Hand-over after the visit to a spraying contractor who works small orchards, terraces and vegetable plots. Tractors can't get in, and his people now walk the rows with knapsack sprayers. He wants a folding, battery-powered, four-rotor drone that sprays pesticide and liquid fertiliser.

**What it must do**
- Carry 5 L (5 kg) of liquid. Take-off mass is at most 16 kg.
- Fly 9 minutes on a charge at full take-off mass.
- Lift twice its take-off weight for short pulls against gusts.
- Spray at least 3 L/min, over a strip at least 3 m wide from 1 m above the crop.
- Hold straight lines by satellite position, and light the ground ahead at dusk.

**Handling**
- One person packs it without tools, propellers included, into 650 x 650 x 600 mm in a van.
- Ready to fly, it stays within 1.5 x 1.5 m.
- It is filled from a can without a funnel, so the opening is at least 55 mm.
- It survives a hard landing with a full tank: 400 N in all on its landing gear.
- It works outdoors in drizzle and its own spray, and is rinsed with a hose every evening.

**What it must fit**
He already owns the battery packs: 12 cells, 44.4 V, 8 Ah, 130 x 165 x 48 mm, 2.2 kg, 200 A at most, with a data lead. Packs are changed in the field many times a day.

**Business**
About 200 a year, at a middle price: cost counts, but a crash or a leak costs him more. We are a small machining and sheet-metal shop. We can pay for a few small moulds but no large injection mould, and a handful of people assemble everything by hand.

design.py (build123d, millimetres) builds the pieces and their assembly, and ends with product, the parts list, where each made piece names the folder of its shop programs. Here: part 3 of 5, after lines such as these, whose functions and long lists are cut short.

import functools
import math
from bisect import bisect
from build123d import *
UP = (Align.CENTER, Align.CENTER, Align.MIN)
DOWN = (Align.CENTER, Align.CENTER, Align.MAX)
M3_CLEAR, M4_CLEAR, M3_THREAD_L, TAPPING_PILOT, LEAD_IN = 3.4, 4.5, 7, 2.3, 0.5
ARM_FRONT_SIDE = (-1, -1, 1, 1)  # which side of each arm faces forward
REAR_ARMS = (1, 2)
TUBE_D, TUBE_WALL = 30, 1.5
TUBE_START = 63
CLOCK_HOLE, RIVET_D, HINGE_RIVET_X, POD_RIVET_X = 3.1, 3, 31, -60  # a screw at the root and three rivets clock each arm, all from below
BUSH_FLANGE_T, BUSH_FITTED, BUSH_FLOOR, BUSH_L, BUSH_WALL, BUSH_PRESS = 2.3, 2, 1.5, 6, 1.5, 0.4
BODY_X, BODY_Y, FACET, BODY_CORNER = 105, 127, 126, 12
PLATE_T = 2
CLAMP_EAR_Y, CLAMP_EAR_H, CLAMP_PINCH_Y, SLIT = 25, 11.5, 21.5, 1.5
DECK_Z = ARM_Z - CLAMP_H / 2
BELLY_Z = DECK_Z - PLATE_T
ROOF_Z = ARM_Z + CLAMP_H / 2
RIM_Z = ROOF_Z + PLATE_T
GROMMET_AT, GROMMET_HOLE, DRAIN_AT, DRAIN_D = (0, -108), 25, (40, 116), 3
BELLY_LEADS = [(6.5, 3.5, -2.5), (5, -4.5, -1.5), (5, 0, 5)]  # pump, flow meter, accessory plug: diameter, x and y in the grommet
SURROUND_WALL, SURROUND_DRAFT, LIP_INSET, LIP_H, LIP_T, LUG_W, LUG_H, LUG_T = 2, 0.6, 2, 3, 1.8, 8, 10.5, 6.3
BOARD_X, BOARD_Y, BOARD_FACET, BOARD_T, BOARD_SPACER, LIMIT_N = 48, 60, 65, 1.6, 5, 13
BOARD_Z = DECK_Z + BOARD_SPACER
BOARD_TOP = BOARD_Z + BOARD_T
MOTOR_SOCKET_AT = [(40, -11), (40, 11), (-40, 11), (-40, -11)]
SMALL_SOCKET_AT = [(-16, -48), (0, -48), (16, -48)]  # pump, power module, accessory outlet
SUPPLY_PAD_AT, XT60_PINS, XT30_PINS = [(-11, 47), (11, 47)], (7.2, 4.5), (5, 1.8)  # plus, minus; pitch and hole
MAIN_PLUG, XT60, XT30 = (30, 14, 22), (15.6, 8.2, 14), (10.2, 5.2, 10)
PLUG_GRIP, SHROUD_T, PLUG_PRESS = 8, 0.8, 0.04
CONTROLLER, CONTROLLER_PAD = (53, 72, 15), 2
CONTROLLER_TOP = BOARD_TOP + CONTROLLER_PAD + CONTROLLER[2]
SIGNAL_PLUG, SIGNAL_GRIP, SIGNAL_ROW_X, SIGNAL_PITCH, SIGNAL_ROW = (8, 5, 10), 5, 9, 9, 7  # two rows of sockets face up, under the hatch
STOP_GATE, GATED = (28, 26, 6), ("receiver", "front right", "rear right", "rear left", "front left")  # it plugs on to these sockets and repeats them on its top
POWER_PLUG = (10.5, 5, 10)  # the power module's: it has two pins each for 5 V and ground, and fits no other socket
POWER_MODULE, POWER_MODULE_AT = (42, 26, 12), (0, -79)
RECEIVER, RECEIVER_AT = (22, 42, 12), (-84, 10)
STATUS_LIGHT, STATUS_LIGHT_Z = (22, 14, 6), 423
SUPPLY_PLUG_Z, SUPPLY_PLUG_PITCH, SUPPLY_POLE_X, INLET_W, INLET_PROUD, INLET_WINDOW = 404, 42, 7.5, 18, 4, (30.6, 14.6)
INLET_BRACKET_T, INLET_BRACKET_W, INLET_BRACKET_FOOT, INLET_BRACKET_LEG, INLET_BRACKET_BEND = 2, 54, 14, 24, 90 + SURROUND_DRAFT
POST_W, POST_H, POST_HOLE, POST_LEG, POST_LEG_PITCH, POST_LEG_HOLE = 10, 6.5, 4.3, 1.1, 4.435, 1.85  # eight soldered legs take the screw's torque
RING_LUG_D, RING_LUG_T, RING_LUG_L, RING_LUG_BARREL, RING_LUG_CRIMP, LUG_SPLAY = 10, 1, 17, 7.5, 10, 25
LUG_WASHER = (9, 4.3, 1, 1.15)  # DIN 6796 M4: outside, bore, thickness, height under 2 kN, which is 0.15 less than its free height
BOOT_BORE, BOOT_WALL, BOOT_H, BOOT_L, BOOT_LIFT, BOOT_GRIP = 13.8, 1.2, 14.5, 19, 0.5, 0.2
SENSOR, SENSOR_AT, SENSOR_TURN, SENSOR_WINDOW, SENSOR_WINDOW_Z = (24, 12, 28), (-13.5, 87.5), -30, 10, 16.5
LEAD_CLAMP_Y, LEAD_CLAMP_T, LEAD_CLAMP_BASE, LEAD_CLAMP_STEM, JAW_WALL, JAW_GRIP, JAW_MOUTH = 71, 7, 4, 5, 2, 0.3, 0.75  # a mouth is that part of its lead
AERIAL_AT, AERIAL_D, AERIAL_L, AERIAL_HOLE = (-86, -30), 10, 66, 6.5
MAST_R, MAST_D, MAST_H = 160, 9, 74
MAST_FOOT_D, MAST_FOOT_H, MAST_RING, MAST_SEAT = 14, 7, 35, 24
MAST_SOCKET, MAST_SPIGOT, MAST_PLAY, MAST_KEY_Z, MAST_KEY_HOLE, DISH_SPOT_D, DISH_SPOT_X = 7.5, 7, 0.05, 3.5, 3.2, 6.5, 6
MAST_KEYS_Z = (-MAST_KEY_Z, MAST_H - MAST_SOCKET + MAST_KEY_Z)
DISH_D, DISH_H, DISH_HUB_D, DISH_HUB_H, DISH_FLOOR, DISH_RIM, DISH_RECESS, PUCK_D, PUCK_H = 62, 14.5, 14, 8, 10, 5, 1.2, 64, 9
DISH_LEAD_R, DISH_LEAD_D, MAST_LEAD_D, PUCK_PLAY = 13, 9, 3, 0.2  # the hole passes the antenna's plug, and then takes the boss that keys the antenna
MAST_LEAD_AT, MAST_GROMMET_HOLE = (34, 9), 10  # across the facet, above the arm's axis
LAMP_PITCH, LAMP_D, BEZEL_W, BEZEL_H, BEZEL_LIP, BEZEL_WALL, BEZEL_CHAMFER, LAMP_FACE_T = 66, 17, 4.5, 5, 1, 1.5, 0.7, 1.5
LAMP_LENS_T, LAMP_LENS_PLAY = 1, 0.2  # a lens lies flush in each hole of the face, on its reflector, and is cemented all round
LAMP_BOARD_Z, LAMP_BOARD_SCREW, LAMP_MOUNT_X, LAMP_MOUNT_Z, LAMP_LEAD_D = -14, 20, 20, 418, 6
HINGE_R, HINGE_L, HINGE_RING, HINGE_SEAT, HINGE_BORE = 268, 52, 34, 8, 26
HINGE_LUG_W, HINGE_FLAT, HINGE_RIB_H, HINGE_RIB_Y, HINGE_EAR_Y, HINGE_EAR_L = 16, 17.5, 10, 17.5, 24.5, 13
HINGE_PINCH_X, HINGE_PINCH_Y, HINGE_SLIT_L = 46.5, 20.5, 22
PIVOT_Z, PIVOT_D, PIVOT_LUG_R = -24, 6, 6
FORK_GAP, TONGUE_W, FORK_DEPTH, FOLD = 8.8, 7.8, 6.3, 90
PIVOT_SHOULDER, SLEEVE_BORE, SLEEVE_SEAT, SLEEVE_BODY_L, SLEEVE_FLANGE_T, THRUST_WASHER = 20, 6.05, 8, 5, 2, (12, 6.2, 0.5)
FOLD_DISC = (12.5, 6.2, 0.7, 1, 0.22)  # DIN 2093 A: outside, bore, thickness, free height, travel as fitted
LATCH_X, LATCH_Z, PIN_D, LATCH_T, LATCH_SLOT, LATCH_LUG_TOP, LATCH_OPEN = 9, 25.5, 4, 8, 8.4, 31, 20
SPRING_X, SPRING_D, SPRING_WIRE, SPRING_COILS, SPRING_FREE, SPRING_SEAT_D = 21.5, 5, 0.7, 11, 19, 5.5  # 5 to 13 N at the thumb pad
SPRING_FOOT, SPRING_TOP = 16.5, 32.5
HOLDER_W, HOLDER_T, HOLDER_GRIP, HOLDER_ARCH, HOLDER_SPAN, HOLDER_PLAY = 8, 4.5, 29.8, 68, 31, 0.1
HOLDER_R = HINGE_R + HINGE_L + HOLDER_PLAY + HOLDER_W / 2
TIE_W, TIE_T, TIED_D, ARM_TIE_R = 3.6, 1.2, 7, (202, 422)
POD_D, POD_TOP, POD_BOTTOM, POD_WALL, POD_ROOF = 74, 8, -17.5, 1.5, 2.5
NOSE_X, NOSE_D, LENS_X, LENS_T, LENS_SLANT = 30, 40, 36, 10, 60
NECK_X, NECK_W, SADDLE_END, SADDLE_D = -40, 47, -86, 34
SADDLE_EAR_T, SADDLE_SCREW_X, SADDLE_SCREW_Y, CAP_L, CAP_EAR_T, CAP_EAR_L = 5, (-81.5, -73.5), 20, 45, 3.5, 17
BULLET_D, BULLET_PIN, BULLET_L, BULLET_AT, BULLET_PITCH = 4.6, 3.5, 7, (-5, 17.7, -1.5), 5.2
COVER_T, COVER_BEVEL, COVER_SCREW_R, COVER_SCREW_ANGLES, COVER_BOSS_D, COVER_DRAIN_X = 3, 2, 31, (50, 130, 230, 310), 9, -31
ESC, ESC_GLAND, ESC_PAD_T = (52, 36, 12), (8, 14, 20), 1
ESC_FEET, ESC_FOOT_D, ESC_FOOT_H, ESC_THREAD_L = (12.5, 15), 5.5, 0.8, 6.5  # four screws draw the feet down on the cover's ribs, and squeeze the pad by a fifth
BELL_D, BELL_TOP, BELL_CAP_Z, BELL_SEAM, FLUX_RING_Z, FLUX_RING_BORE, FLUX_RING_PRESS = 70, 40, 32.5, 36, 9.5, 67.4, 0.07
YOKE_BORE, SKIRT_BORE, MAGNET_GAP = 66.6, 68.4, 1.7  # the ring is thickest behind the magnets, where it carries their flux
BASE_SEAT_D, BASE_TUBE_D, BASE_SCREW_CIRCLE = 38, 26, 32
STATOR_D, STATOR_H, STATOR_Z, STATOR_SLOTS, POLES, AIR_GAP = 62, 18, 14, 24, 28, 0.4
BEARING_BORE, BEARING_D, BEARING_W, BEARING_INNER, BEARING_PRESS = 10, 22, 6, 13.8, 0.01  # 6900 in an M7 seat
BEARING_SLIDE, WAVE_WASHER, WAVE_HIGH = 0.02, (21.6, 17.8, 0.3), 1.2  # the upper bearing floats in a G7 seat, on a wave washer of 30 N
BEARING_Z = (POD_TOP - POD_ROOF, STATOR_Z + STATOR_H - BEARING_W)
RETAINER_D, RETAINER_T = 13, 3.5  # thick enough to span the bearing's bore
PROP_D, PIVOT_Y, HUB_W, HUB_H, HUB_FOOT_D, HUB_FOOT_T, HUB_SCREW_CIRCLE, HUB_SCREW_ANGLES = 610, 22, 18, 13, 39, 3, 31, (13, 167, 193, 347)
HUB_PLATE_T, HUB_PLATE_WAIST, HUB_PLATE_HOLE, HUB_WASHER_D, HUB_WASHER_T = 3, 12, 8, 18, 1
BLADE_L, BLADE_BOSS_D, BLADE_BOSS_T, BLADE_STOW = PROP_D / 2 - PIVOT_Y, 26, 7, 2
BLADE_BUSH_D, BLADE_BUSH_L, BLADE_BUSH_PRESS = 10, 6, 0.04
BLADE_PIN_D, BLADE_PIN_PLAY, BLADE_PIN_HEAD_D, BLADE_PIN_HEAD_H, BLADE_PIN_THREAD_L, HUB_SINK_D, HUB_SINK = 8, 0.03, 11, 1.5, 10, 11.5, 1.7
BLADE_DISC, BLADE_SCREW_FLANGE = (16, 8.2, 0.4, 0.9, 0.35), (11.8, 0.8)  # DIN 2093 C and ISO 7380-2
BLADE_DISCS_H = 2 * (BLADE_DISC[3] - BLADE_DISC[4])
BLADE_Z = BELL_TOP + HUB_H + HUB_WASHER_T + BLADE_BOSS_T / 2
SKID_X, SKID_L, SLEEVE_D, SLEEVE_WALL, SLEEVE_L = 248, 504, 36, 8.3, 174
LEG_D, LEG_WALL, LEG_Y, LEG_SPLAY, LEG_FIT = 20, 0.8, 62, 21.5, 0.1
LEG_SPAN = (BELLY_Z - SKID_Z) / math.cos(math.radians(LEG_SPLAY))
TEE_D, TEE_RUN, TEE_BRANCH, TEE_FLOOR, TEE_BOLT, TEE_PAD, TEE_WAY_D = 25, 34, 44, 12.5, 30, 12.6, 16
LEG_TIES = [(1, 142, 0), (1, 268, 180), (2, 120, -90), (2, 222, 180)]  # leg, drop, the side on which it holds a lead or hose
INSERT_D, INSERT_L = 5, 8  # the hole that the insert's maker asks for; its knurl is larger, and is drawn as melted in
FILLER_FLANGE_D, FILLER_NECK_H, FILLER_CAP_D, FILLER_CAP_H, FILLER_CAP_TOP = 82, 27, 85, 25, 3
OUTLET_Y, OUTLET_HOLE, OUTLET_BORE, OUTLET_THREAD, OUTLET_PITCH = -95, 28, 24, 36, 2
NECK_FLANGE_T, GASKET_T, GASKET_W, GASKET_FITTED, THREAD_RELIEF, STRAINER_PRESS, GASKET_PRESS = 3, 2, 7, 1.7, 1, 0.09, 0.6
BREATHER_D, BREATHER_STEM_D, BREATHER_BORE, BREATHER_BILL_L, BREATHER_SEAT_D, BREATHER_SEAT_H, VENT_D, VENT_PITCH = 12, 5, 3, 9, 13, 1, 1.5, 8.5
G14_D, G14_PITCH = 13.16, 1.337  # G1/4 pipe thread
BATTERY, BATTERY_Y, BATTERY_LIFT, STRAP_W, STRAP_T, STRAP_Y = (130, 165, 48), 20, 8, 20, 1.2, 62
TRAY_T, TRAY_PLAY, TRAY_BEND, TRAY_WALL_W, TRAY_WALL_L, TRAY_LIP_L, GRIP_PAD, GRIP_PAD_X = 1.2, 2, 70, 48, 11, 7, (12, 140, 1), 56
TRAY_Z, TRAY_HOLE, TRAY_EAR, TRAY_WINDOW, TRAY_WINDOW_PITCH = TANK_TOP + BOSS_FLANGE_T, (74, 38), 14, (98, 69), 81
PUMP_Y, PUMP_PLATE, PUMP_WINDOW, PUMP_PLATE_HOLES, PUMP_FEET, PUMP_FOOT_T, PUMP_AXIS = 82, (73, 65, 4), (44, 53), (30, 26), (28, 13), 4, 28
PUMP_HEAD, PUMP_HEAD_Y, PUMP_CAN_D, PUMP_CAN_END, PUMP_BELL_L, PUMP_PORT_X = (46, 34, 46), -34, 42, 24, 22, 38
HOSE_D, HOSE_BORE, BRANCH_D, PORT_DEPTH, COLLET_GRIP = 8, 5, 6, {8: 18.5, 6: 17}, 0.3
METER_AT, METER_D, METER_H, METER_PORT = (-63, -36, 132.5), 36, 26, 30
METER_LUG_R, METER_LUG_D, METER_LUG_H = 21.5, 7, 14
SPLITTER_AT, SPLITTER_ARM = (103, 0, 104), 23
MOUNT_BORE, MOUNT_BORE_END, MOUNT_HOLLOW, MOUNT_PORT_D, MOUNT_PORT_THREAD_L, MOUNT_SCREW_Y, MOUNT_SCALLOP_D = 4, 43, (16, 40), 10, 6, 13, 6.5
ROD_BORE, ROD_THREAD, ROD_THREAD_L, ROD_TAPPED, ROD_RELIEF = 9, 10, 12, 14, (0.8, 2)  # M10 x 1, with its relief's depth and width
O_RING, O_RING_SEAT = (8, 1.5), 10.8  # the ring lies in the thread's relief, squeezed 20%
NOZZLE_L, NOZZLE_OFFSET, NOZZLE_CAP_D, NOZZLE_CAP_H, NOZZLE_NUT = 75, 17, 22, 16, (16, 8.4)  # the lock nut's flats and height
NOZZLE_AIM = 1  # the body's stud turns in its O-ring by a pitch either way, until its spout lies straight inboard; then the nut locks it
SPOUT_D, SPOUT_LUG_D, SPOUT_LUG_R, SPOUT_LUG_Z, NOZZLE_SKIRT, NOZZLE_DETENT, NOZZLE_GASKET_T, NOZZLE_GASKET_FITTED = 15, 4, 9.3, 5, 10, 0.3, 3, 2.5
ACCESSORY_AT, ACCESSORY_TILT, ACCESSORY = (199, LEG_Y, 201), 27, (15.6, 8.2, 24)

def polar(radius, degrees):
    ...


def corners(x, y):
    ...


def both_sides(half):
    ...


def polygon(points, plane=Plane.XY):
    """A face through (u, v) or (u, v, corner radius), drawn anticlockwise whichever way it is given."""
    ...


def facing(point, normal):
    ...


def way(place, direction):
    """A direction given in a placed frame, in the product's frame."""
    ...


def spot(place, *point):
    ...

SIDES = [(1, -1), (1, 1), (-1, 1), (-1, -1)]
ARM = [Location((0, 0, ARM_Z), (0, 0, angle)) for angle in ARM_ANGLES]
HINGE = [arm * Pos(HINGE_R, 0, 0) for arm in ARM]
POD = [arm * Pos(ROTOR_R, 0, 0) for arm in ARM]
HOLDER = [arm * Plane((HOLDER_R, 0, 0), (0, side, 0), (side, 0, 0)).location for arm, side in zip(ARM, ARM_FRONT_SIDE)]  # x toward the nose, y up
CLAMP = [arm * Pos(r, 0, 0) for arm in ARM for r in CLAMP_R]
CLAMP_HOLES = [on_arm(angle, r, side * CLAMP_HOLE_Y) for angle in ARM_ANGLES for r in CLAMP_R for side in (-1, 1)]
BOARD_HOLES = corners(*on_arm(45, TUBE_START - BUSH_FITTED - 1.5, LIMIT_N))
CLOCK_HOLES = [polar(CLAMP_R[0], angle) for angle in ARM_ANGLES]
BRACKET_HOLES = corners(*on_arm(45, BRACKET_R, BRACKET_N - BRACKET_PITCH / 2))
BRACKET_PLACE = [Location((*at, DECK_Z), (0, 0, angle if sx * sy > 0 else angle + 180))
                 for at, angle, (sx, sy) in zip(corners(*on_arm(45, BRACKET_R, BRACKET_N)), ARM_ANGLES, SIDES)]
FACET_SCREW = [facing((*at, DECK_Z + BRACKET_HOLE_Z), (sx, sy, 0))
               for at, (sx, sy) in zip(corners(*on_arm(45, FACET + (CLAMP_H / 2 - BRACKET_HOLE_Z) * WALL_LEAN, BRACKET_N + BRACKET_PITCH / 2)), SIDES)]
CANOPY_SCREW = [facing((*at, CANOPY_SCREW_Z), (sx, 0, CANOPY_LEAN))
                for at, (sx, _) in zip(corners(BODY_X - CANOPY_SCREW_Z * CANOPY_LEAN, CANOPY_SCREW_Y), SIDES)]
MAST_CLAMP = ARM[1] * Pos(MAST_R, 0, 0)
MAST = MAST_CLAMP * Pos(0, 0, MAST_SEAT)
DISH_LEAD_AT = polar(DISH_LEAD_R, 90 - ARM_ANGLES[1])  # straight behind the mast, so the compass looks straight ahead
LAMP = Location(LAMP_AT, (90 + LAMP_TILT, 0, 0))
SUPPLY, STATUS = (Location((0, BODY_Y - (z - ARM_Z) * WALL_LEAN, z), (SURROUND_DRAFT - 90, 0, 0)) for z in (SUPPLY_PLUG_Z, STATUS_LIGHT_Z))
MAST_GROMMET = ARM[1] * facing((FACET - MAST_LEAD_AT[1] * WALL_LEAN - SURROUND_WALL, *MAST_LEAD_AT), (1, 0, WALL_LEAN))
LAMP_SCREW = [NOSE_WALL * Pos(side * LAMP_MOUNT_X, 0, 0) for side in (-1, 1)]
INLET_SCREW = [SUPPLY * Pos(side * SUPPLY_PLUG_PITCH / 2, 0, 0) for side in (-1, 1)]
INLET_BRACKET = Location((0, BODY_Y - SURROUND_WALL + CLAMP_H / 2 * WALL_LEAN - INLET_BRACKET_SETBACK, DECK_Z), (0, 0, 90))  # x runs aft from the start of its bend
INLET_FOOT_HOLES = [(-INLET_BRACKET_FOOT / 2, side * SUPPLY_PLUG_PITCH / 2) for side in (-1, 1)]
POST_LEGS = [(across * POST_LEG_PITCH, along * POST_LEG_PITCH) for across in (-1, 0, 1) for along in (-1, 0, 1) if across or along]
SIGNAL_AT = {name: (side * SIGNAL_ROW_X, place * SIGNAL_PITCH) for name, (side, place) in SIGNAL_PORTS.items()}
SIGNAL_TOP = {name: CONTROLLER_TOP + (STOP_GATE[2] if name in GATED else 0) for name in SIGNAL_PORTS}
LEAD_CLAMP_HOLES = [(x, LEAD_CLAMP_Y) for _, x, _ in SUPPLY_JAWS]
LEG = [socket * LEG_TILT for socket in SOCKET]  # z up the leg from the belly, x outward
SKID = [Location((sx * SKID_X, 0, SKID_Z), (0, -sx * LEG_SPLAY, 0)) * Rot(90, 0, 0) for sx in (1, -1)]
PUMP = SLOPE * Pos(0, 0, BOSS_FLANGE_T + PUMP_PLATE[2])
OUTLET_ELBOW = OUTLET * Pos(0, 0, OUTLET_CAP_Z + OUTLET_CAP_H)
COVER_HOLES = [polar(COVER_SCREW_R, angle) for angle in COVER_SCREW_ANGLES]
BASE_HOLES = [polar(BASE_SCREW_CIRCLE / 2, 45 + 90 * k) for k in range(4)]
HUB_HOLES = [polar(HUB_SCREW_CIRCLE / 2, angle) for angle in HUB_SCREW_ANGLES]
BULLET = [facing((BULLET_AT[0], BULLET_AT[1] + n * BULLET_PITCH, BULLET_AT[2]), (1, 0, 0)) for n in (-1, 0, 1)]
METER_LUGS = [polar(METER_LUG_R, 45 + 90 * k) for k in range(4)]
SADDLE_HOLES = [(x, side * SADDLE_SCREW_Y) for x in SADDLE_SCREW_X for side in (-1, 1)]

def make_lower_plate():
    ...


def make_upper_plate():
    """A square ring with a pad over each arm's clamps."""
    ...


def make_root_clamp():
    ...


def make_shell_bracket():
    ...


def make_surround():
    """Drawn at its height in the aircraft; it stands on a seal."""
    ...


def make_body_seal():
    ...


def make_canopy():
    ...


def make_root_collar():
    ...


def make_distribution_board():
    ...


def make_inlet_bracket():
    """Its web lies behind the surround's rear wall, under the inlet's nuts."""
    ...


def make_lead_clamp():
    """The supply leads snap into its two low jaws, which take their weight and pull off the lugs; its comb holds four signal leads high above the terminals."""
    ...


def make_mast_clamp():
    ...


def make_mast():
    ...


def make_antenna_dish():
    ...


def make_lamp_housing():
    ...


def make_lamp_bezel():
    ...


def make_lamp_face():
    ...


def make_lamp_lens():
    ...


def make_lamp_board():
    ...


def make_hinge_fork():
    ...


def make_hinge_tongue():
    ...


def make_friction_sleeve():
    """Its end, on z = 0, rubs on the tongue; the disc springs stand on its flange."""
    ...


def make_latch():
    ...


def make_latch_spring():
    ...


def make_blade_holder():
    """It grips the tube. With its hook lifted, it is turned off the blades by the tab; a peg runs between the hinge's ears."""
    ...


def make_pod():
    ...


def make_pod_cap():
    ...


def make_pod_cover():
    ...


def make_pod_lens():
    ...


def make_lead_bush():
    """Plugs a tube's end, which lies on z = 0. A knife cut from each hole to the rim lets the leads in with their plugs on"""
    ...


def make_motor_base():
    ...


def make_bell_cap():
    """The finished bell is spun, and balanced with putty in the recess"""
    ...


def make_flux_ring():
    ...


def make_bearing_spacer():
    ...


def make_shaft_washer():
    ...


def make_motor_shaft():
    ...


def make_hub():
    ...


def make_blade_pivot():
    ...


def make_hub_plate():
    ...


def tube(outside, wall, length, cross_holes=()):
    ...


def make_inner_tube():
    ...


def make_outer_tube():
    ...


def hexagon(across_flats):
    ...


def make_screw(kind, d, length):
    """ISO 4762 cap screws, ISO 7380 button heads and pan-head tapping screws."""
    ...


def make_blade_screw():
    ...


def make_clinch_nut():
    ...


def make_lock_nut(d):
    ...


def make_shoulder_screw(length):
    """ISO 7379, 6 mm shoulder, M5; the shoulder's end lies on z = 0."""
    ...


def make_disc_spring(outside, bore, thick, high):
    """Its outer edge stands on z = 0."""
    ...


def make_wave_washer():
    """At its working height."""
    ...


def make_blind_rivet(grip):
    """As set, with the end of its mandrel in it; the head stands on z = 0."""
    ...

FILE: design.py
def make_dowel():
    with BuildPart() as pin:
        Cylinder(PIN_D / 2, HINGE_LUG_W, align=UP)
        chamfer(pin.edges().filter_by(GeomType.CIRCLE), 0.4)
    return pin.part


def make_ring(outside, bore, high):
    return tube(outside, (outside - bore) / 2, high)


def make_case(size, radius=3, edge=0.8):
    with BuildPart() as case:
        with BuildSketch():
            RectangleRounded(*size[:2], radius)
        extrude(amount=size[2])
        chamfer(case.edges().group_by(Axis.Z)[-1], edge)
    return case.part


def make_flight_controller():
    with BuildPart() as unit:
        add(make_case(CONTROLLER, 4))
        with BuildSketch(Plane.XY.offset(CONTROLLER[2])):
            with GridLocations(2 * SIGNAL_ROW_X, SIGNAL_PITCH, 2, SIGNAL_ROW):
                add(keyed(SIGNAL_PLUG, SHROUD_T))
            with Locations(SIGNAL_AT["module"]):
                add(keyed(POWER_PLUG, SHROUD_T))
        extrude(amount=-SIGNAL_PLUG[2] / 2, mode=Mode.SUBTRACT)
    return unit.part


def make_stop_gate():
    """Its plugs go into the controller's middle sockets; the throttle leads and the receiver's lead plug into its top."""
    places = [SIGNAL_AT[port] for port in GATED]
    with BuildPart() as gate:
        add(make_case(STOP_GATE, 2, 0.4))
        with BuildSketch(Plane.XY.offset(STOP_GATE[2])):
            with Locations(*places):
                add(keyed(SIGNAL_PLUG, SHROUD_T))
        extrude(amount=-SIGNAL_PLUG[2] / 2, mode=Mode.SUBTRACT)
        with BuildSketch():
            with Locations(*places):
                add(keyed(SIGNAL_PLUG, SHROUD_T - PLUG_PRESS / 2))
        extrude(amount=-SIGNAL_PLUG[2] / 2)
    return gate.part


def keyed(size, inset=0):
    """The outline of a connector: two corners are cut off, so it goes in one way only."""
    x, y, key = size[0] / 2 - inset, size[1] / 2 - inset, size[1] / 4
    return polygon([(-x, -y), (x - key, -y), (x, key - y), (x, y - key), (x - key, y), (-x, y)])


def make_socket(size):
    with BuildPart() as socket:
        extrude(keyed(size), size[2])
        extrude(Plane.XY.offset(size[2]) * keyed(size, SHROUD_T), -size[2] / 2, mode=Mode.SUBTRACT)
    return socket.part


def make_plug(size, grip=PLUG_GRIP):
    with BuildPart() as plug:
        extrude(keyed(size), grip)
        extrude(keyed(size, SHROUD_T - PLUG_PRESS / 2), -size[2] / 2)
    return plug.part


def make_supply_inlet():
    with BuildPart() as inlet:
        with Locations((0, 0, INLET_PROUD - MAIN_PLUG[2])):
            add(make_socket(MAIN_PLUG))
        with BuildSketch():
            RectangleRounded(SUPPLY_PLUG_PITCH + 10, INLET_W, 5)
            add(keyed(MAIN_PLUG), mode=Mode.SUBTRACT)
            with GridLocations(SUPPLY_PLUG_PITCH, 0, 2, 1):
                Circle(M3_CLEAR / 2, mode=Mode.SUBTRACT)
        extrude(amount=2)
    return inlet.part


def make_supply_post():
    with BuildPart() as post:
        Box(POST_W, POST_W, POST_H, align=UP)
        with Locations(*POST_LEGS):
            Box(POST_LEG, POST_LEG, BOARD_T + 0.9, align=DOWN)
        Hole(4 / 2)
    return post.part


def make_terminal_boot():
    """Pushed down over post, screw and lug, whose barrel points along y; it grips the post's corners and the barrel."""
    outer, hood = BOOT_BORE / 2 + BOOT_WALL, RING_LUG_BARREL - BOOT_GRIP
    with BuildPart() as boot:
        Cylinder(outer, BOOT_H + BOOT_WALL, align=UP)
        fillet(boot.edges().group_by(Axis.Z)[-1], 1)
        for grow, mode in ((BOOT_WALL, Mode.ADD), (0, Mode.SUBTRACT)):
            high = BOOT_H - 0.5 + grow
            extrude(polygon(both_sides([(hood / 2 + grow, 0), (hood / 2 + grow, high)]), Plane.XZ), -BOOT_L, mode=mode)
        Cylinder(BOOT_BORE / 2, BOOT_H, align=UP, mode=Mode.SUBTRACT)
    return boot.part


def make_ring_lug():
    """Its barrel points along y."""
    with BuildPart() as lug:
        with BuildSketch():
            Circle(RING_LUG_D / 2)
            Rectangle(RING_LUG_BARREL - 1, RING_LUG_L / 2, align=(Align.CENTER, Align.MIN))
            Circle(4.3 / 2, mode=Mode.SUBTRACT)
        extrude(amount=RING_LUG_T)
        with Locations(facing((0, RING_LUG_L, RING_LUG_BARREL / 2 - 0.2), (0, 1, 0))):
            Cylinder(RING_LUG_BARREL / 2, RING_LUG_CRIMP, align=DOWN)
    return lug.part


def make_current_sensor():
    with BuildPart() as sensor:
        add(make_case(SENSOR, 2))
        with Locations((0, 0, SENSOR_WINDOW_Z)):
            Cylinder(SENSOR_WINDOW / 2, SENSOR[1], rotation=(90, 0, 0), mode=Mode.SUBTRACT)
    return sensor.part


def make_phase_plug():
    with BuildPart() as bullet:
        Cylinder(BULLET_D / 2, BULLET_L, align=UP)
        Cylinder((BULLET_PIN + PLUG_PRESS) / 2, BULLET_L, align=DOWN)
        chamfer(bullet.edges().sort_by(Axis.Z)[0], LEAD_IN)
    return bullet.part


def make_aerial():
    with BuildPart() as aerial:
        revolve(polygon([(0, 8), (AERIAL_HOLE / 2, 8), (AERIAL_HOLE / 2, 0), (AERIAL_D / 2, 0), (AERIAL_D / 2, 10 - AERIAL_L), (AERIAL_D / 2 + 1, 8 - AERIAL_L),
                         (AERIAL_D / 2 + 1, -AERIAL_L, 3), (0, -AERIAL_L)], Plane.XZ), Axis.Z)
    return aerial.part


def make_aerial_nut():
    with BuildPart() as nut:
        extrude(hexagon(8), 2)
        Hole(AERIAL_HOLE / 2)
    return nut.part

def make_antenna():
    """A pilot centres it in the dish, and the boss round its lead keys it."""
    with BuildPart() as puck:
        revolve(polygon([(0, 0), (PUCK_D / 2, 0), (PUCK_D / 2, 4, 2), (PUCK_D / 2 - 10, PUCK_H, 20), (0, PUCK_H)], Plane.XZ), Axis.Z)
        Cylinder((DISH_D - PUCK_PLAY) / 2 - DISH_RIM, DISH_RECESS - PUCK_PLAY, align=DOWN)
        with Locations(DISH_LEAD_AT):
            Cylinder((DISH_LEAD_D - PUCK_PLAY) / 2, DISH_H - DISH_HUB_H, align=DOWN)
    return puck.part


def make_led():
    with BuildPart() as led:
        revolve(polygon([(0, 0), (4, 0), (4, 2.5), (2.8, 2.5), (2.8, 5.3, 2.6), (0, 5.3)], Plane.XZ), Axis.Z)
    return led.part


def make_reflector():
    high = -BEZEL_LIP - LAMP_FACE_T - LAMP_BOARD_Z - BOARD_T
    rim = high + LAMP_FACE_T - LAMP_LENS_T
    with BuildPart() as cup:
        revolve(polygon([(3, 2.5), (4.5, 2.5), (LAMP_D / 2 + 1, high - 1), (LAMP_D / 2 + 1, high), (LAMP_D / 2 - 0.2, high), (LAMP_D / 2 - 0.2, rim),
                         (LAMP_D / 2 - 1, rim)], Plane.XZ), Axis.Z)
    return cup.part


def make_grommet(panel_hole, leads):
    """Closed by a skin at its lower face, which is pierced for each lead."""
    hole, flange, bore, top = panel_hole / 2, 0.56 * panel_hole + 1.5, 0.38 * panel_hole, PLATE_T + 2
    with BuildPart() as grommet:
        revolve(polygon([(0, -2), (flange, -2, 0.8), (flange, 0), (hole, 0), (hole, PLATE_T), (flange, PLATE_T), (flange, top, 0.8), (bore, top, 0.4), (bore, -1), (0, -1)], Plane.XZ), Axis.Z)
        for d, x, y in leads:
            with Locations((x, y)):
                Hole(d / 2)
    return grommet.part


def make_stator():
    with BuildPart() as stator:
        with BuildSketch():
            Circle(STATOR_D / 2)
            Circle(STATOR_D / 2 - 1.2, mode=Mode.SUBTRACT)
            with PolarLocations(STATOR_D / 2, STATOR_SLOTS, 180 / STATOR_SLOTS):
                Rectangle(4, 1.6, mode=Mode.SUBTRACT)
            Circle(BASE_SEAT_D / 2 + 1)
            Circle(BASE_TUBE_D / 2 + 0.01, mode=Mode.SUBTRACT)
            with PolarLocations(25, STATOR_SLOTS):
                Rectangle(11, 2.6)
        extrude(amount=STATOR_H)
        with Locations((0, 0, STATOR_H / 2)), PolarLocations(25, STATOR_SLOTS):  # the coils
            Box(8.4, 5, STATOR_H + 5)
    return stator.part


def make_magnet_ring():
    with BuildPart() as magnets:
        with BuildSketch():
            Circle(YOKE_BORE / 2 - 0.02)
            Circle(STATOR_D / 2 + AIR_GAP, mode=Mode.SUBTRACT)
            with PolarLocations(STATOR_D / 2 + AIR_GAP, POLES):
                Rectangle(3, MAGNET_GAP, mode=Mode.SUBTRACT)
        extrude(amount=STATOR_H)
    return magnets.part


def make_speed_controller():
    with BuildPart() as unit:
        add(make_case(ESC, 6))
        with Locations((ESC[0] / 2 - 1, 0, 0)):  # its navigation light, behind the lens
            Box(LENS_X - ESC[0] / 2 - 1, 16, 8, align=(Align.MIN, Align.CENTER, Align.MIN))
        with Locations((-ESC[0] / 2, 0, 0)):  # where its power and throttle leads leave the potting
            Box(*ESC_GLAND, align=(Align.MIN, Align.CENTER, Align.MIN))
        with Locations(*[(*at, -ESC_FOOT_H) for at in corners(*ESC_FEET)]):
            Cylinder(ESC_FOOT_D / 2, ESC_FOOT_H, align=UP)
            Cylinder(3 / 2, ESC_THREAD_L, align=UP, mode=Mode.SUBTRACT)
        with Locations((0, 0, -POD_BOTTOM - ESC_FOOT_H)):  # the sockets for the phases
            with Locations(BULLET_AT):
                Box(BULLET_L + 3, 3 * BULLET_PITCH, 8, align=(Align.MAX, Align.CENTER, Align.CENTER))
            with Locations(*BULLET):
                Cylinder(BULLET_PIN / 2, BULLET_L + 1, align=DOWN, mode=Mode.SUBTRACT)
    return unit.part


def make_thermal_pad():
    """Notched round the controller's feet and the tips of the nozzle mount's screws."""
    with BuildPart() as pad:
        with BuildSketch():
            RectangleRounded(*ESC[:2], 6)
            with GridLocations(0, ESC[1], 1, 2):
                RectangleRounded(2 * ESC_FEET[0] + ESC_FOOT_D + 2, ESC[1] - 2 * MOUNT_SCREW_Y + 4, 2, mode=Mode.SUBTRACT)
        extrude(amount=ESC_PAD_T)
    return pad.part


def make_skid_plug():
    """Its four ribs stand a little proud of the tube's bore."""
    bore = LEG_D / 2 - LEG_WALL
    with BuildPart() as plug:
        revolve(polygon([(0, 0), (bore - 2.4, 0), (bore - 2.4, -11), (bore - 1.2, -11), (bore - 1.2, 0), (LEG_D / 2, 0), (LEG_D / 2, 3, 1.2), (0, 3)], Plane.XZ), Axis.Z)
        with Locations(*[(0, 0, -2.4 * rib) for rib in (1, 2, 3, 4)]):
            add(tube(2 * bore + 0.5, 2, 0.9))
    return plug.part


def make_cable_tie(round_d, lead=0):
    """Drawn tight round a tube, and round a lead that lies on its +x side."""
    with BuildPart() as tie:
        with BuildSketch():
            for grow, mode in ((TIE_T, Mode.ADD), (0, Mode.SUBTRACT)):
                Circle(round_d / 2 + grow, mode=mode)
                if lead:
                    reach, tangent = (round_d + lead) / 2, math.degrees(math.acos((round_d - lead) / (round_d + lead)))
                    (x0, y0), (x1, y1) = polar(round_d / 2 + grow, tangent), polar(lead / 2 + grow, tangent)
                    add(polygon([(x0, y0), (x0, -y0), (reach + x1, -y1), (reach + x1, y1)]), mode=mode)
                    with Locations((reach, 0)):
                        Circle(lead / 2 + grow, mode=mode)
        extrude(amount=TIE_W / 2, both=True)
        with Locations((0, round_d / 2 + 0.2, 0)):
            Box(5, 4, TIE_W, align=(Align.CENTER, Align.MIN, Align.CENTER))
    return tie.part


def make_insert():
    with BuildPart() as insert:
        Cylinder(INSERT_D / 2, INSERT_L, align=DOWN)
        Hole(4 / 2)
    return insert.part


def make_o_ring():
    with BuildPart() as ring:
        Torus((O_RING[0] + O_RING[1]) / 2, O_RING[1] / 2)
    return ring.part


def make_breather():
    """Its umbrella lies on z = 0; a barb snaps under the cap's top, and the bill is drawn shut."""
    stem, bore, barb = BREATHER_STEM_D / 2, BREATHER_BORE / 2, BREATHER_SEAT_H - FILLER_CAP_TOP
    root, tip = barb - 2, barb - BREATHER_BILL_L
    with BuildPart() as valve:
        revolve(polygon([(0, tip), (stem, tip), (stem, root), (stem + 0.6, barb), (stem, barb), (stem, 0), (BREATHER_D / 2, 0), (BREATHER_D / 2, 0.4), (stem, BREATHER_SEAT_H),
                         (bore, BREATHER_SEAT_H), (bore, root), (0, tip + 1.5)], Plane.XZ), Axis.Z)
        for side in (-1, 1):
            extrude(polygon([(side * 0.4, tip), (side * BREATHER_STEM_D, tip), (side * BREATHER_STEM_D, root), (side * stem, root)], Plane.XZ), BREATHER_STEM_D, both=True, mode=Mode.SUBTRACT)
    return valve.part


def make_strainer():
    rim = (OUTLET_BORE + STRAINER_PRESS) / 2
    with BuildPart() as strainer:
        revolve(polygon([(rim, 0), (rim, 6), (rim - 1, 6), (rim - 1, 1), (0, 1), (0, 0)], Plane.XZ), Axis.Z)
        with GridLocations(6, 6, 3, 3):  # the mesh
            Box(4.5, 4.5, 4, mode=Mode.SUBTRACT)
    return strainer.part


ELBOWS = {8: (G14_D, 7, 16, 5.5, 15, 15.5, 23.5, 5.6), 6: (5, 4, 8, 4, 12.8, 13, 21, 2.5)}  # thread, its length, flats, their height, body, axis, reach, bore


def make_elbow(hose):
    thread, length, flats, hex_h, body, axis, reach, bore = ELBOWS[hose]
    out = facing((0, 0, axis), (1, 0, 0))
    with BuildPart() as elbow:
        extrude(hexagon(flats), hex_h)
        Cylinder(thread / 2, length, align=DOWN)
        with Locations((0, 0, hex_h)):
            Cylinder(body / 2 + 0.2, axis - hex_h + body / 2 + 0.4, align=UP)
        fillet(elbow.edges().group_by(Axis.Z)[-1], 3)
        with Locations(out):
            Cylinder(body / 2 - 0.4, reach - 2.5, align=UP)
            Cylinder(hose / 2 + 2, reach, align=UP)
            with Locations(*[(0, 0, reach - back) for back in (4.5, 8)]):  # ribs round the collet's seat
                Cylinder(body / 2 + 0.1, 1.5)
            Cylinder(bore / 2 - 0.1, reach, align=UP, mode=Mode.SUBTRACT)
        with Locations(out * Pos(0, 0, reach)):
            Cylinder((hose - COLLET_GRIP) / 2, PORT_DEPTH[round(hose)], align=DOWN, mode=Mode.SUBTRACT)
        with Locations((0, 0, axis + bore / 2)):
            Cylinder(bore / 2, 40, align=DOWN, mode=Mode.SUBTRACT)
    return elbow.part


def with_ports(housing, ports):
    """A housing with push-in ports, each (place of its mouth, length to the middle, hose), and the passage that joins them."""
    with BuildPart() as unit:
        add(housing)
        for mouth, length, hose in ports:
            with Locations(mouth):
                Cylinder(hose / 2 + 2.5, length, align=DOWN)
        for mouth, length, hose in ports:
            with Locations(mouth):
                Cylinder((hose - COLLET_GRIP) / 2, PORT_DEPTH[round(hose)], align=DOWN, mode=Mode.SUBTRACT)
                Cylinder(hose / 2 - 1.5, length + 1, align=DOWN, mode=Mode.SUBTRACT)
    return unit.part


def make_flow_meter():
    with BuildPart() as housing:
        Cylinder(METER_D / 2, METER_H)
        fillet(housing.edges().filter_by(GeomType.CIRCLE), 3)
        with BuildSketch():  # the lugs by which its halves are bolted together
            for angle in (45, 135):
                SlotCenterToCenter(2 * METER_LUG_R, METER_LUG_D, rotation=angle)
            with Locations(*METER_LUGS):
                Circle(3.2 / 2, mode=Mode.SUBTRACT)
        extrude(amount=METER_LUG_H / 2, both=True)
    return with_ports(housing.part, [(facing((0, side * METER_PORT, 0), (0, side, 0)), METER_PORT, HOSE_D) for side in (-1, 1)])


def make_hose_tee():
    with BuildPart() as housing:
        extrude(polygon(both_sides([(20, 0), (20, 6), (6, 19)]), Plane.XZ), 2.5, both=True)
    return with_ports(housing.part, [*[(facing((side * SPLITTER_ARM, 0, 0), (side, 0, 0)), SPLITTER_ARM, BRANCH_D + 0.01) for side in (-1, 1)],
                                     (Pos(0, 0, SPLITTER_ARM), SPLITTER_ARM, HOSE_D - 0.01)])


def make_pump():
    shaft = facing((0, PUMP_CAN_END, PUMP_AXIS), (0, 1, 0))
    with BuildPart() as housing:
        with BuildSketch():
            RectangleRounded(2 * PUMP_FEET[0] + 12, 2 * PUMP_FEET[1] + 12, 5)
            with Locations(*corners(*PUMP_FEET)):
                Circle(M4_CLEAR / 2, mode=Mode.SUBTRACT)
        extrude(amount=PUMP_FOOT_T)
        Box(24, 30, 12, align=UP)
        with Locations(shaft):
            Cylinder(PUMP_CAN_D / 2, PUMP_CAN_END - PUMP_HEAD_Y, align=DOWN)
            Cylinder(PUMP_CAN_D / 2 - 4, PUMP_BELL_L - 4, align=UP)  # the stator
            Cylinder(3.02, 2 * PUMP_BELL_L, mode=Mode.SUBTRACT)
        with BuildSketch(Plane.XZ.offset(-PUMP_HEAD_Y)):
            with Locations((0, PUMP_AXIS)):
                RectangleRounded(PUMP_HEAD[0], PUMP_HEAD[2], 9)
        extrude(amount=PUMP_HEAD[1] / 2, both=True)
    return with_ports(housing.part, [(facing((side * PUMP_PORT_X, PUMP_HEAD_Y, PUMP_AXIS), (side, 0, 0)), PUMP_PORT_X, HOSE_D) for side in (-1, 1)])


def make_pump_rotor():
    outer = PUMP_CAN_D / 2
    with BuildPart() as rotor:
        revolve(polygon([(0, 0.02 - PUMP_BELL_L), (3, 0.02 - PUMP_BELL_L), (3, PUMP_BELL_L - 3), (outer - 3.5, PUMP_BELL_L - 3), (outer - 3.5, 0.5), (outer, 0.5),
                         (outer, PUMP_BELL_L, 2), (0, PUMP_BELL_L)], Plane.XZ), Axis.Z)
    return rotor.part


def make_nozzle_body():
    """With its anti-drip valve on the side; the spout lies beside the inlet, and has two lugs for the cap."""
    turn, stud, root, shoulder = -NOZZLE_L + 26, ROD_THREAD / 2, ROD_THREAD / 2 - ROD_RELIEF[0], -NOZZLE_NUT[1] - 2 * NOZZLE_AIM
    with BuildPart() as body:
        revolve(polygon([(0, ROD_THREAD_L), (stud, ROD_THREAD_L), (stud, ROD_RELIEF[1] + NOZZLE_AIM), (root, ROD_RELIEF[1] + NOZZLE_AIM), (root, -NOZZLE_AIM), (stud, -NOZZLE_AIM),
                         (stud, shoulder), (7, shoulder), (7, -13), (9, -20), (9, turn - 9, 4), (0, turn - 9)], Plane.XZ), Axis.Z)
        with Locations(facing((0, 0, -30), (1, 0, 0))):
            Cylinder(7, 14, align=UP)
        with Locations(facing((14, 0, -30), (1, 0, 0))):
            Cylinder(9.5, 10, align=UP)
        with Locations(facing((0, 0, turn), (1, 0, 0))):
            Cylinder(6, NOZZLE_OFFSET, align=UP)
        with Locations((NOZZLE_OFFSET, 0, -NOZZLE_L)):
            Cylinder(SPOUT_D / 2, NOZZLE_L + turn + 7, align=UP)
        with Locations((NOZZLE_OFFSET, 0, SPOUT_LUG_Z - NOZZLE_L)):
            Cylinder(SPOUT_LUG_D / 2, 2 * SPOUT_LUG_R, rotation=(0, 90, 0))
        with Locations((NOZZLE_OFFSET, 0, turn + 3)):
            Cylinder(2.5, NOZZLE_L, align=DOWN, mode=Mode.SUBTRACT)
        with Locations((0, 0, turn - 3)):
            Cylinder(2.5, NOZZLE_L, align=UP, mode=Mode.SUBTRACT)
        with Locations(facing((0, 0, turn), (1, 0, 0))):
            Cylinder(2, NOZZLE_OFFSET, align=UP, mode=Mode.SUBTRACT)
    return body.part


def make_nozzle_cap():
    """Pushed up against its gasket and given a quarter turn, it drops with two seats over the spout's lugs: the fan then lies across the line of flight."""
    bore, outer, groove, floor = SPOUT_D / 2 + 0.1, NOZZLE_CAP_D / 2, SPOUT_LUG_R + 0.4, -NOZZLE_GASKET_FITTED
    low, high = SPOUT_LUG_Z - SPOUT_LUG_D / 2 - 2 * NOZZLE_DETENT, SPOUT_LUG_Z + SPOUT_LUG_D / 2 - NOZZLE_DETENT
    with BuildPart() as cap:
        revolve(polygon([(0.6, -NOZZLE_CAP_H), (5, -NOZZLE_CAP_H), (outer, -7, 3), (outer, NOZZLE_SKIRT, 1), (bore, NOZZLE_SKIRT), (bore, floor),
                         (2.5, floor), (2.5, 3 - NOZZLE_CAP_H), (0.6, 1.5 - NOZZLE_CAP_H)], Plane.XZ), Axis.Z)
        for side in (-1, 1):
            revolve(polygon([(side, low), (side * groove, low), (side * groove, high), (side, high)], Plane.XZ), Axis.Z, 90, mode=Mode.SUBTRACT)
        with Locations((0, 0, low)):  # the lugs' ways in
            Box(SPOUT_LUG_D + 0.4, 2 * groove, NOZZLE_SKIRT, align=UP, mode=Mode.SUBTRACT)
        with BuildSketch(Plane.YZ):  # their seats
            with Locations((0, SPOUT_LUG_Z - NOZZLE_DETENT / 2)):
                SlotCenterToCenter(NOZZLE_DETENT, SPOUT_LUG_D, rotation=90)
        extrude(amount=groove, both=True, mode=Mode.SUBTRACT)
        with Locations((0, 0, -NOZZLE_CAP_H)):  # the slot that fans the spray
            Box(12, 1.2, 2, mode=Mode.SUBTRACT)
    return cap.part


def make_battery():
    with BuildPart() as pack:
        Box(*BATTERY, align=UP)
        fillet(pack.edges(), 4)
    return pack.part


def make_battery_strap():
    """Runs across pack and plate, and draws the pack down on its pads. It opens at the side, and its ends then hang outside the pack's way."""
    with BuildPart() as strap:
        with BuildSketch(Plane.XZ):
            for grow, mode in ((STRAP_T, Mode.ADD), (0, Mode.SUBTRACT)):
                x, low, high = BATTERY[0] / 2 + grow, -GRIP_PAD[2] - TRAY_T - grow, BATTERY[2] + grow
                add(polygon([(x, low, 0.1 + grow), (x, high, 4 + grow), (-x, high, 4 + grow), (-x, low, 0.1 + grow)]), mode=mode)
        extrude(amount=STRAP_W / 2, both=True)
    return strap.part


def hose(start, end, *bends):
    """Feed hose from one port to the next; each port is (mouth, the way out of it)."""
    (a, out_a), (b, out_b) = [(Vector(mouth), Vector(out)) for mouth, out in (start, end)]
    inside = PORT_DEPTH[HOSE_D]
    path = Wire([Edge.make_line(a - out_a * inside, a + out_a * 2), Edge.make_spline([a + out_a * 2, *map(Vector, bends), b + out_b * 2], [out_a, -out_b]),
                 Edge.make_line(b + out_b * 2, b - out_b * inside)])
    with BuildPart() as length:
        with BuildSketch(Plane(a - out_a * inside, z_dir=out_a)):
            Circle(HOSE_D / 2)
            Circle(HOSE_BORE / 2, mode=Mode.SUBTRACT)
        sweep(path=path)
    return length.part


def pump_port(side):
    return spot(PUMP, side * PUMP_PORT_X, PUMP_HEAD_Y, PUMP_AXIS), way(PUMP, (side, 0, 0))


def meter_port(side):
    return spot(Pos(METER_AT), 0, side * METER_PORT, 0), (0, side, 0)


def make_outlet_hose():
    return hose((spot(OUTLET_ELBOW, ELBOWS[8][6], 0, ELBOWS[8][5]), (-1, 0, 0)), meter_port(-1), (-52, -90, METER_AT[2]))


def make_suction_hose():
    return hose(meter_port(1), pump_port(1), (-66, 32, 152))


def make_pressure_hose():
    return hose(pump_port(-1), (spot(Pos(SPLITTER_AT), 0, 0, SPLITTER_ARM), (0, 0, 1)), (85, 28, 160))


if __name__ == "__main__":
    button = functools.partial(make_screw, "button")
    tapping = make_screw("tapping", 2.9, 9.5)
    under, along_x = Rot(180, 0, 0), Rot(0, 90, 0)
    hinge_ends = [hinge * Pos(side * HINGE_PINCH_X, hand * HINGE_PINCH_Y, HINGE_RIB_H / 2) for hinge in HINGE for side in (-1, 1) for hand in (-1, 1)]
    hinge_pivots = [hinge * facing((0, 0, PIVOT_Z), (0, 1, 0)) for hinge in HINGE]  # z runs from the tongue's middle toward the pivot's head
    sleeve_top = TONGUE_W / 2 + SLEEVE_BODY_L + SLEEVE_FLANGE_T
    pivot_head = sleeve_top + FOLD_DISC[2] + FOLD_DISC[3] - FOLD_DISC[4]  # the shoulder ends short of the washers, so the nut sets the friction
    hinge_cheeks = [pivot * Pos(0, 0, -HINGE_LUG_W / 2) * under for pivot in hinge_pivots]
    bushes = [place for arm, pod in zip(ARM, POD) for place in (arm * Plane((TUBE_START, 0, 0), (0, 1, 0), (1, 0, 0)).location,
                                                                pod * Plane((NECK_X - BUSH_FITTED, 0, 0), (0, -1, 0), (-1, 0, 0)).location)]
    posts = [Pos(*at, BOARD_TOP) for at in SUPPLY_PAD_AT]
    lugs = [post * Location((0, 0, POST_H), (0, 0, side * LUG_SPLAY)) for post, side in zip(posts, (1, -1))]  # splayed, so each lead lies in an S
    sensor = Location((*SENSOR_AT, DECK_Z), (0, 0, SENSOR_TURN))
    blade_pivots = [pod * Pos(0, side * PIVOT_Y, BLADE_Z) for pod in POD for side in (1, -1)]
    hub_plate_z = BLADE_BOSS_T / 2 + HUB_WASHER_T
    hub_plate_top = hub_plate_z + HUB_PLATE_T
    blade_discs = [Pos(0, 0, hub_plate_top + BLADE_DISCS_H / 2) * flip for flip in (under, Rot())]  # rim to rim
    tees = [leg * Pos(0, 0, -LEG_SPAN) for leg in LEG]
    tee_bolts = [tee * Pos(0, 0, z) for tee in tees for z in (0, TEE_BOLT)]
    skid_ends = [skid * flip * Pos(0, 0, SKID_L / 2) for skid in SKID for flip in (Rot(), under)]
    motor_sockets = [Location((*at, BOARD_TOP), (0, 0, 90)) for at in MOTOR_SOCKET_AT]
    small_sockets = [Location((*at, BOARD_TOP)) for at in SMALL_SOCKET_AT]
    lamps = [LAMP * Pos(side * LAMP_PITCH / 2, 0, LAMP_BOARD_Z + BOARD_T) for side in (-1, 1)]
    tray = Pos(0, BATTERY_Y, TRAY_Z)
    battery = tray * Pos(0, 0, TRAY_T + GRIP_PAD[2])
    accessory_plug = Location(ACCESSORY_AT, (0, 180 - ACCESSORY_TILT, 0)) * Pos(0, 0, -ACCESSORY[2] / 2)
    dish = MAST * Pos(0, 0, MAST_H - MAST_SOCKET)
    leg_ties = [LEG[k] * Location((0, 0, -drop), (0, 0, side)) for k, drop, side in LEG_TIES]
    arm_ties = [ARM[k] * Plane((r, 0, 0), (0, -ARM_FRONT_SIDE[k], -slant), (-ARM_FRONT_SIDE[k], 0, 0)).location for k in REAR_ARMS for r, slant in zip(ARM_TIE_R, (2, 0.4))]

    def placed(piece, places):
        return [place * piece for place in places]

    assembly = Compound(children=[
        Pos(0, 0, BELLY_Z) * make_lower_plate(),  # Lower plate-1
        Pos(0, 0, ROOF_Z) * make_upper_plate(),  # Upper plate-1
        *placed(make_root_clamp(), CLAMP),  # Root clamp
        *placed(make_screw("cap", 3, 12), [clamp * Pos(0, CLAMP_PINCH_Y, CLAMP_EAR_H / 2) for clamp in CLAMP]),  # Root pinch screw
        *placed(button(3, 8), [Pos(*at, BELLY_Z) * under for at in CLAMP_HOLES + BRACKET_HOLES]),  # Lower plate screw
        *placed(button(3, 8), [Pos(*at, RIM_Z) for at in CLAMP_HOLES]),  # Upper plate screw
        *placed(button(3, 12), [Pos(*at, BELLY_Z) * under for at in CLOCK_HOLES]),  # Arm clocking screw
        *placed(make_shell_bracket(), BRACKET_PLACE),  # Shell bracket
        Location() * make_surround(),  # Surround-1
        *placed(make_body_seal(), [Pos(0, 0, z) for z in (DECK_Z, RIM_Z)]),  # Body seal
        *placed(button(3, 8), FACET_SCREW),  # Surround screw
        *placed(make_root_collar(), [arm * Pos(FACET, 0, 0) * along_x for arm in ARM]),  # Root collar
        Pos(0, 0, RIM_Z) * make_canopy(),  # Canopy-1
        *placed(tapping, [Pos(0, 0, RIM_Z) * screw for screw in CANOPY_SCREW]),  # Canopy screw
        Pos(*GROMMET_AT, BELLY_Z) * make_grommet(GROMMET_HOLE, BELLY_LEADS),  # Grommet-1
        MAST_GROMMET * make_grommet(MAST_GROMMET_HOLE, [(MAST_LEAD_D, 0, 0)]),  # Antenna grommet-1
        Pos(0, 0, BOARD_Z) * make_distribution_board(),  # Distribution board-1
        *placed(make_ring(6, 3.2, BOARD_SPACER), [Pos(*at, DECK_Z) for at in BOARD_HOLES]),  # Board spacer
        *placed(button(3, 25), [Pos(*at, BELLY_Z) * under for at in BOARD_HOLES]),  # Arm limit screw
        *placed(make_lock_nut(3), [Pos(*at, BOARD_TOP) * Rot(0, 0, 15 * sx * sy) for at, (sx, sy) in zip(BOARD_HOLES, SIDES)]),  # Board nut
        *placed(make_socket(XT60), motor_sockets),  # Motor socket
        *placed(make_plug(XT60), [socket * Pos(0, 0, XT60[2]) for socket in motor_sockets]),  # Motor plug
        *placed(make_socket(XT30), small_sockets),  # Small socket
        *placed(make_plug(XT30), [socket * Pos(0, 0, XT30[2]) for socket in small_sockets]),  # Small plug
        *placed(make_supply_post(), posts),  # Supply post
        *placed(make_ring_lug(), lugs),  # Ring lug
        *placed(make_disc_spring(*LUG_WASHER), [lug * Pos(0, 0, RING_LUG_T) for lug in lugs]),  # Lug washer
        *placed(button(4, 8), [lug * Pos(0, 0, RING_LUG_T + LUG_WASHER[3]) for lug in lugs]),  # Lug screw
        *placed(make_terminal_boot(), [lug * Pos(0, 0, BOOT_LIFT - POST_H) for lug in lugs]),  # Terminal boot
        Pos(0, LEAD_CLAMP_Y, DECK_Z) * make_lead_clamp(),  # Lead clamp-1
        *placed(tapping, [Pos(*at, BELLY_Z) * under for at in LEAD_CLAMP_HOLES]),  # Lead clamp screw
        sensor * make_current_sensor(),  # Current sensor-1
        Pos(0, 0, BOARD_TOP) * make_case((CONTROLLER[0] - 6, CONTROLLER[1] - 10, CONTROLLER_PAD), 3, 0.2),  # Damping pad-1
        Pos(0, 0, BOARD_TOP + CONTROLLER_PAD) * make_flight_controller(),  # Flight controller-1
        Pos(0, 0, CONTROLLER_TOP) * make_stop_gate(),  # Stop gate-1
        *placed(make_plug(SIGNAL_PLUG, SIGNAL_GRIP), [Pos(*at, SIGNAL_TOP[port]) for port, at in SIGNAL_AT.items() if port != "module"]),  # Signal plug
        Pos(*SIGNAL_AT["module"], CONTROLLER_TOP) * make_plug(POWER_PLUG, SIGNAL_GRIP),  # Power plug-1
        Pos(*POWER_MODULE_AT, DECK_Z) * make_case(POWER_MODULE),  # Power module-1
        Pos(*RECEIVER_AT, DECK_Z) * make_case(RECEIVER),  # Receiver-1
        Pos(*AERIAL_AT, BELLY_Z) * make_aerial(),  # Aerial-1
        Pos(*AERIAL_AT, DECK_Z) * make_aerial_nut(),  # Aerial nut-1
        STATUS * make_case(STATUS_LIGHT),  # Status light-1
        SUPPLY * make_supply_inlet(),  # Supply inlet-1
        *placed(button(3, 12), [screw * Pos(0, 0, 2) for screw in INLET_SCREW]),  # Inlet screw
        *placed(make_lock_nut(3), [screw * Pos(0, 0, -SURROUND_WALL - INLET_BRACKET_T) * under for screw in INLET_SCREW]),  # Inlet nut
        INLET_BRACKET * make_inlet_bracket(),  # Inlet bracket-1
        *placed(make_clinch_nut(), [INLET_BRACKET * Pos(*at, INLET_BRACKET_T) for at in INLET_FOOT_HOLES]),  # Inlet bracket nut
        *placed(button(3, 8), [INLET_BRACKET * Pos(*at, -PLATE_T) * under for at in INLET_FOOT_HOLES]),  # Inlet bracket screw
        SUPPLY * Pos(0, 0, INLET_PROUD) * make_plug(MAIN_PLUG),  # Battery plug-1
        accessory_plug * make_case(ACCESSORY, 2.5, 1.5),  # Accessory plug-1
        MAST_CLAMP * make_mast_clamp(),  # Mast clamp-1
        MAST_CLAMP * Pos(0, CLAMP_PINCH_Y, CLAMP_EAR_H / 2) * make_screw("cap", 3, 12),  # Mast pinch screw-1
        MAST * make_mast(),  # Mast-1
        dish * make_antenna_dish(),  # Antenna dish-1
        *placed(button(3, 10), [MAST * Pos(x, 0, z) * along_x for x, z in zip((MAST_FOOT_D / 2, DISH_SPOT_X), MAST_KEYS_Z)]),  # Mast screw
        dish * Pos(0, 0, DISH_H) * make_antenna(),  # Satellite antenna-1
        LAMP * make_lamp_housing(),  # Lamp housing-1
        LAMP * make_lamp_bezel(),  # Lamp bezel-1
        LAMP * Pos(0, 0, -BEZEL_LIP - LAMP_FACE_T) * make_lamp_face(),  # Lamp face-1
        LAMP * Pos(0, 0, LAMP_BOARD_Z) * make_lamp_board(),  # Lamp board-1
        *placed(make_led(), lamps),  # Lamp LED
        *placed(make_reflector(), lamps),  # Lamp reflector
        *placed(make_lamp_lens(), [LAMP * Pos(side * LAMP_PITCH / 2, 0, -BEZEL_LIP - LAMP_LENS_T) for side in (-1, 1)]),  # Lamp lens
        *placed(tapping, [LAMP * Pos(side * LAMP_BOARD_SCREW, 0, LAMP_BOARD_Z + BOARD_T) for side in (-1, 1)]),  # Lamp board screw

        *placed(tapping, [screw * Pos(0, 0, -SURROUND_WALL) * under for screw in LAMP_SCREW]),  # Lamp screw
        *placed(make_inner_tube(), [arm * Pos(TUBE_START, 0, 0) * along_x for arm in ARM]),  # Inner tube
        *placed(make_outer_tube(), [hinge * Pos(HINGE_SEAT, 0, 0) * along_x for hinge in HINGE]),  # Outer tube
        *placed(make_hinge_fork(), HINGE),  # Hinge fork
        *placed(make_hinge_tongue(), HINGE),  # Hinge tongue
        *placed(make_screw("cap", 3, 10), hinge_ends),  # Hinge pinch screw
        *placed(make_blind_rivet(HINGE_FLAT - TUBE_D / 2 + TUBE_WALL), [hinge * Pos(side * HINGE_RIVET_X, 0, -HINGE_FLAT) * under for hinge in HINGE for side in (-1, 1)]),  # Hinge rivet
        *placed(make_shoulder_screw(PIVOT_SHOULDER), [pivot * Pos(0, 0, pivot_head - PIVOT_SHOULDER) for pivot in hinge_pivots]),  # Hinge pivot
        *placed(make_friction_sleeve(), [pivot * Pos(0, 0, TONGUE_W / 2) for pivot in hinge_pivots]),  # Friction sleeve
        *placed(make_disc_spring(*FOLD_DISC[:4]), [pivot * Pos(0, 0, sleeve_top + n * FOLD_DISC[2]) for pivot in hinge_pivots for n in (0, 1)]),  # Fold disc spring
        *placed(make_ring(*THRUST_WASHER), [pivot * Pos(0, 0, -FORK_GAP / 2) for pivot in hinge_pivots]),  # Friction washer
        *placed(make_ring(10, 5.3, 1), [cheek * Pos(0, 0, z) for cheek in hinge_cheeks for z in (0, 1)]),  # Hinge washer
        *placed(make_lock_nut(5), [cheek * Pos(0, 0, 2) for cheek in hinge_cheeks]),  # Hinge nut
        *placed(make_dowel(), [hinge * facing((-LATCH_X, -HINGE_LUG_W / 2, LATCH_Z), (0, 1, 0)) for hinge in HINGE]),  # Catch pin
        *placed(make_dowel(), [hinge * facing((LATCH_X, -HINGE_LUG_W / 2, LATCH_Z), (0, 1, 0)) for hinge in HINGE]),  # Latch pin
        *placed(make_latch(), [hinge * Pos(LATCH_X, 0, LATCH_Z) for hinge in HINGE]),  # Latch
        *placed(make_latch_spring(), [hinge * Pos(SPRING_X, 0, SPRING_FOOT) for hinge in HINGE]),  # Latch spring
        *placed(make_blade_holder(), HOLDER),  # Blade holder
        *placed(make_cable_tie(TUBE_D), [arm * Plane((HOLDER_R + (HOLDER_W + TIE_W) / 2 + HOLDER_PLAY, 0, 0), (0, 0, 1), (side, 0, 0)).location for arm, side in zip(ARM, ARM_FRONT_SIDE)]),  # Holder tie
        *placed(make_pod(), POD),  # Pod
        *placed(make_pod_cap(), POD),  # Pod cap
        *placed(make_screw("cap", 3, 10), [pod * Pos(*at, SLIT / 2 + CAP_EAR_T) for pod in POD for at in SADDLE_HOLES]),  # Pod cap screw
        *placed(make_pod_cover(), [pod * Pos(0, 0, POD_BOTTOM) for pod in POD]),  # Pod cover
        *placed(button(3, 8), [pod * Pos(*at, POD_BOTTOM - COVER_T) * under for pod in POD for at in COVER_HOLES]),  # Pod cover screw
        *placed(make_pod_lens(), [pod * Pos(0, 0, POD_BOTTOM) for pod in POD]),  # Pod lens
        *placed(make_blind_rivet((SADDLE_D - TUBE_D) / 2 + TUBE_WALL), [pod * Pos(POD_RIVET_X, 0, -SADDLE_D / 2) * under for pod in POD]),  # Pod rivet
        *placed(make_lead_bush(), bushes),  # Lead bush
        *placed(make_thermal_pad(), [pod * Pos(0, 0, POD_BOTTOM) for pod in POD]),  # Thermal pad
        *placed(make_speed_controller(), [pod * Pos(0, 0, POD_BOTTOM + ESC_FOOT_H) for pod in POD]),  # Speed controller
        *placed(button(3, 8), [pod * Pos(*at, POD_BOTTOM - COVER_T) * under for pod in POD for at in corners(*ESC_FEET)]),  # Controller screw
        *placed(make_phase_plug(), [pod * bullet for pod in POD for bullet in BULLET]),  # Phase plug
        *placed(make_motor_base(), POD),  # Motor base
        *placed(button(3, 8), [pod * Pos(*at, POD_TOP - POD_ROOF) * under for pod in POD for at in BASE_HOLES]),  # Motor base screw
        *placed(make_stator(), [pod * Pos(0, 0, STATOR_Z) for pod in POD]),  # Stator
        *placed(make_ring(BEARING_D, BEARING_INNER + 0.1, BEARING_W), [pod * Pos(0, 0, z) for pod in POD for z in BEARING_Z]),  # Bearing outer ring
        *placed(make_ring(BEARING_INNER, BEARING_BORE, BEARING_W), [pod * Pos(0, 0, z) for pod in POD for z in BEARING_Z]),  # Bearing inner ring
        *placed(make_bearing_spacer(), [pod * Pos(0, 0, BEARING_Z[0] + BEARING_W) for pod in POD]),  # Bearing spacer
        *placed(make_wave_washer(), [pod * Pos(0, 0, BEARING_Z[1] - WAVE_HIGH) for pod in POD]),  # Wave washer
        *placed(make_motor_shaft(), POD),  # Motor shaft
        *placed(make_shaft_washer(), [pod * Pos(0, 0, BEARING_Z[0] - RETAINER_T) for pod in POD]),  # Shaft washer
        *placed(button(4, 10), [pod * Pos(0, 0, BEARING_Z[0] - RETAINER_T) * under for pod in POD]),  # Shaft screw
        *placed(make_bell_cap(), POD),  # Bell cap
        *placed(make_flux_ring(), POD),  # Flux ring
        *placed(make_magnet_ring(), [pod * Pos(0, 0, STATOR_Z) for pod in POD]),  # Magnet ring
        *placed(make_hub(), [pod * Pos(0, 0, BELL_TOP) for pod in POD]),  # Hub
        *placed(make_screw("cap", 3, 10), [pod * Pos(*at, BELL_TOP + HUB_FOOT_T) for pod in POD for at in HUB_HOLES]),  # Hub screw
        *placed(make_hub_plate(), [pod * Pos(0, 0, BLADE_Z + hub_plate_z) for pod in POD]),  # Hub plate
        *placed(make_ring(HUB_WASHER_D, BLADE_PIN_D + 0.2, HUB_WASHER_T), [pivot * Pos(0, 0, z) for pivot in blade_pivots for z in (-hub_plate_z, BLADE_BOSS_T / 2)]),  # Blade washer
        *placed(make_disc_spring(*BLADE_DISC[:4]), [pivot * disc for pivot in blade_pivots for disc in blade_discs]),  # Blade disc spring
        *placed(make_blade_pivot(), [pivot * Pos(0, 0, BELL_TOP - BLADE_Z) for pivot in blade_pivots]),  # Blade pivot
        *placed(make_blade_screw(), [pivot * Pos(0, 0, hub_plate_top + BLADE_DISCS_H) for pivot in blade_pivots]),  # Blade screw
        *placed(make_ring(BLADE_BUSH_D + BLADE_BUSH_PRESS, BLADE_PIN_D + 0.02, BLADE_BUSH_L), [pivot * Pos(0, 0, -BLADE_BUSH_L / 2) for pivot in blade_pivots]),  # Blade bush
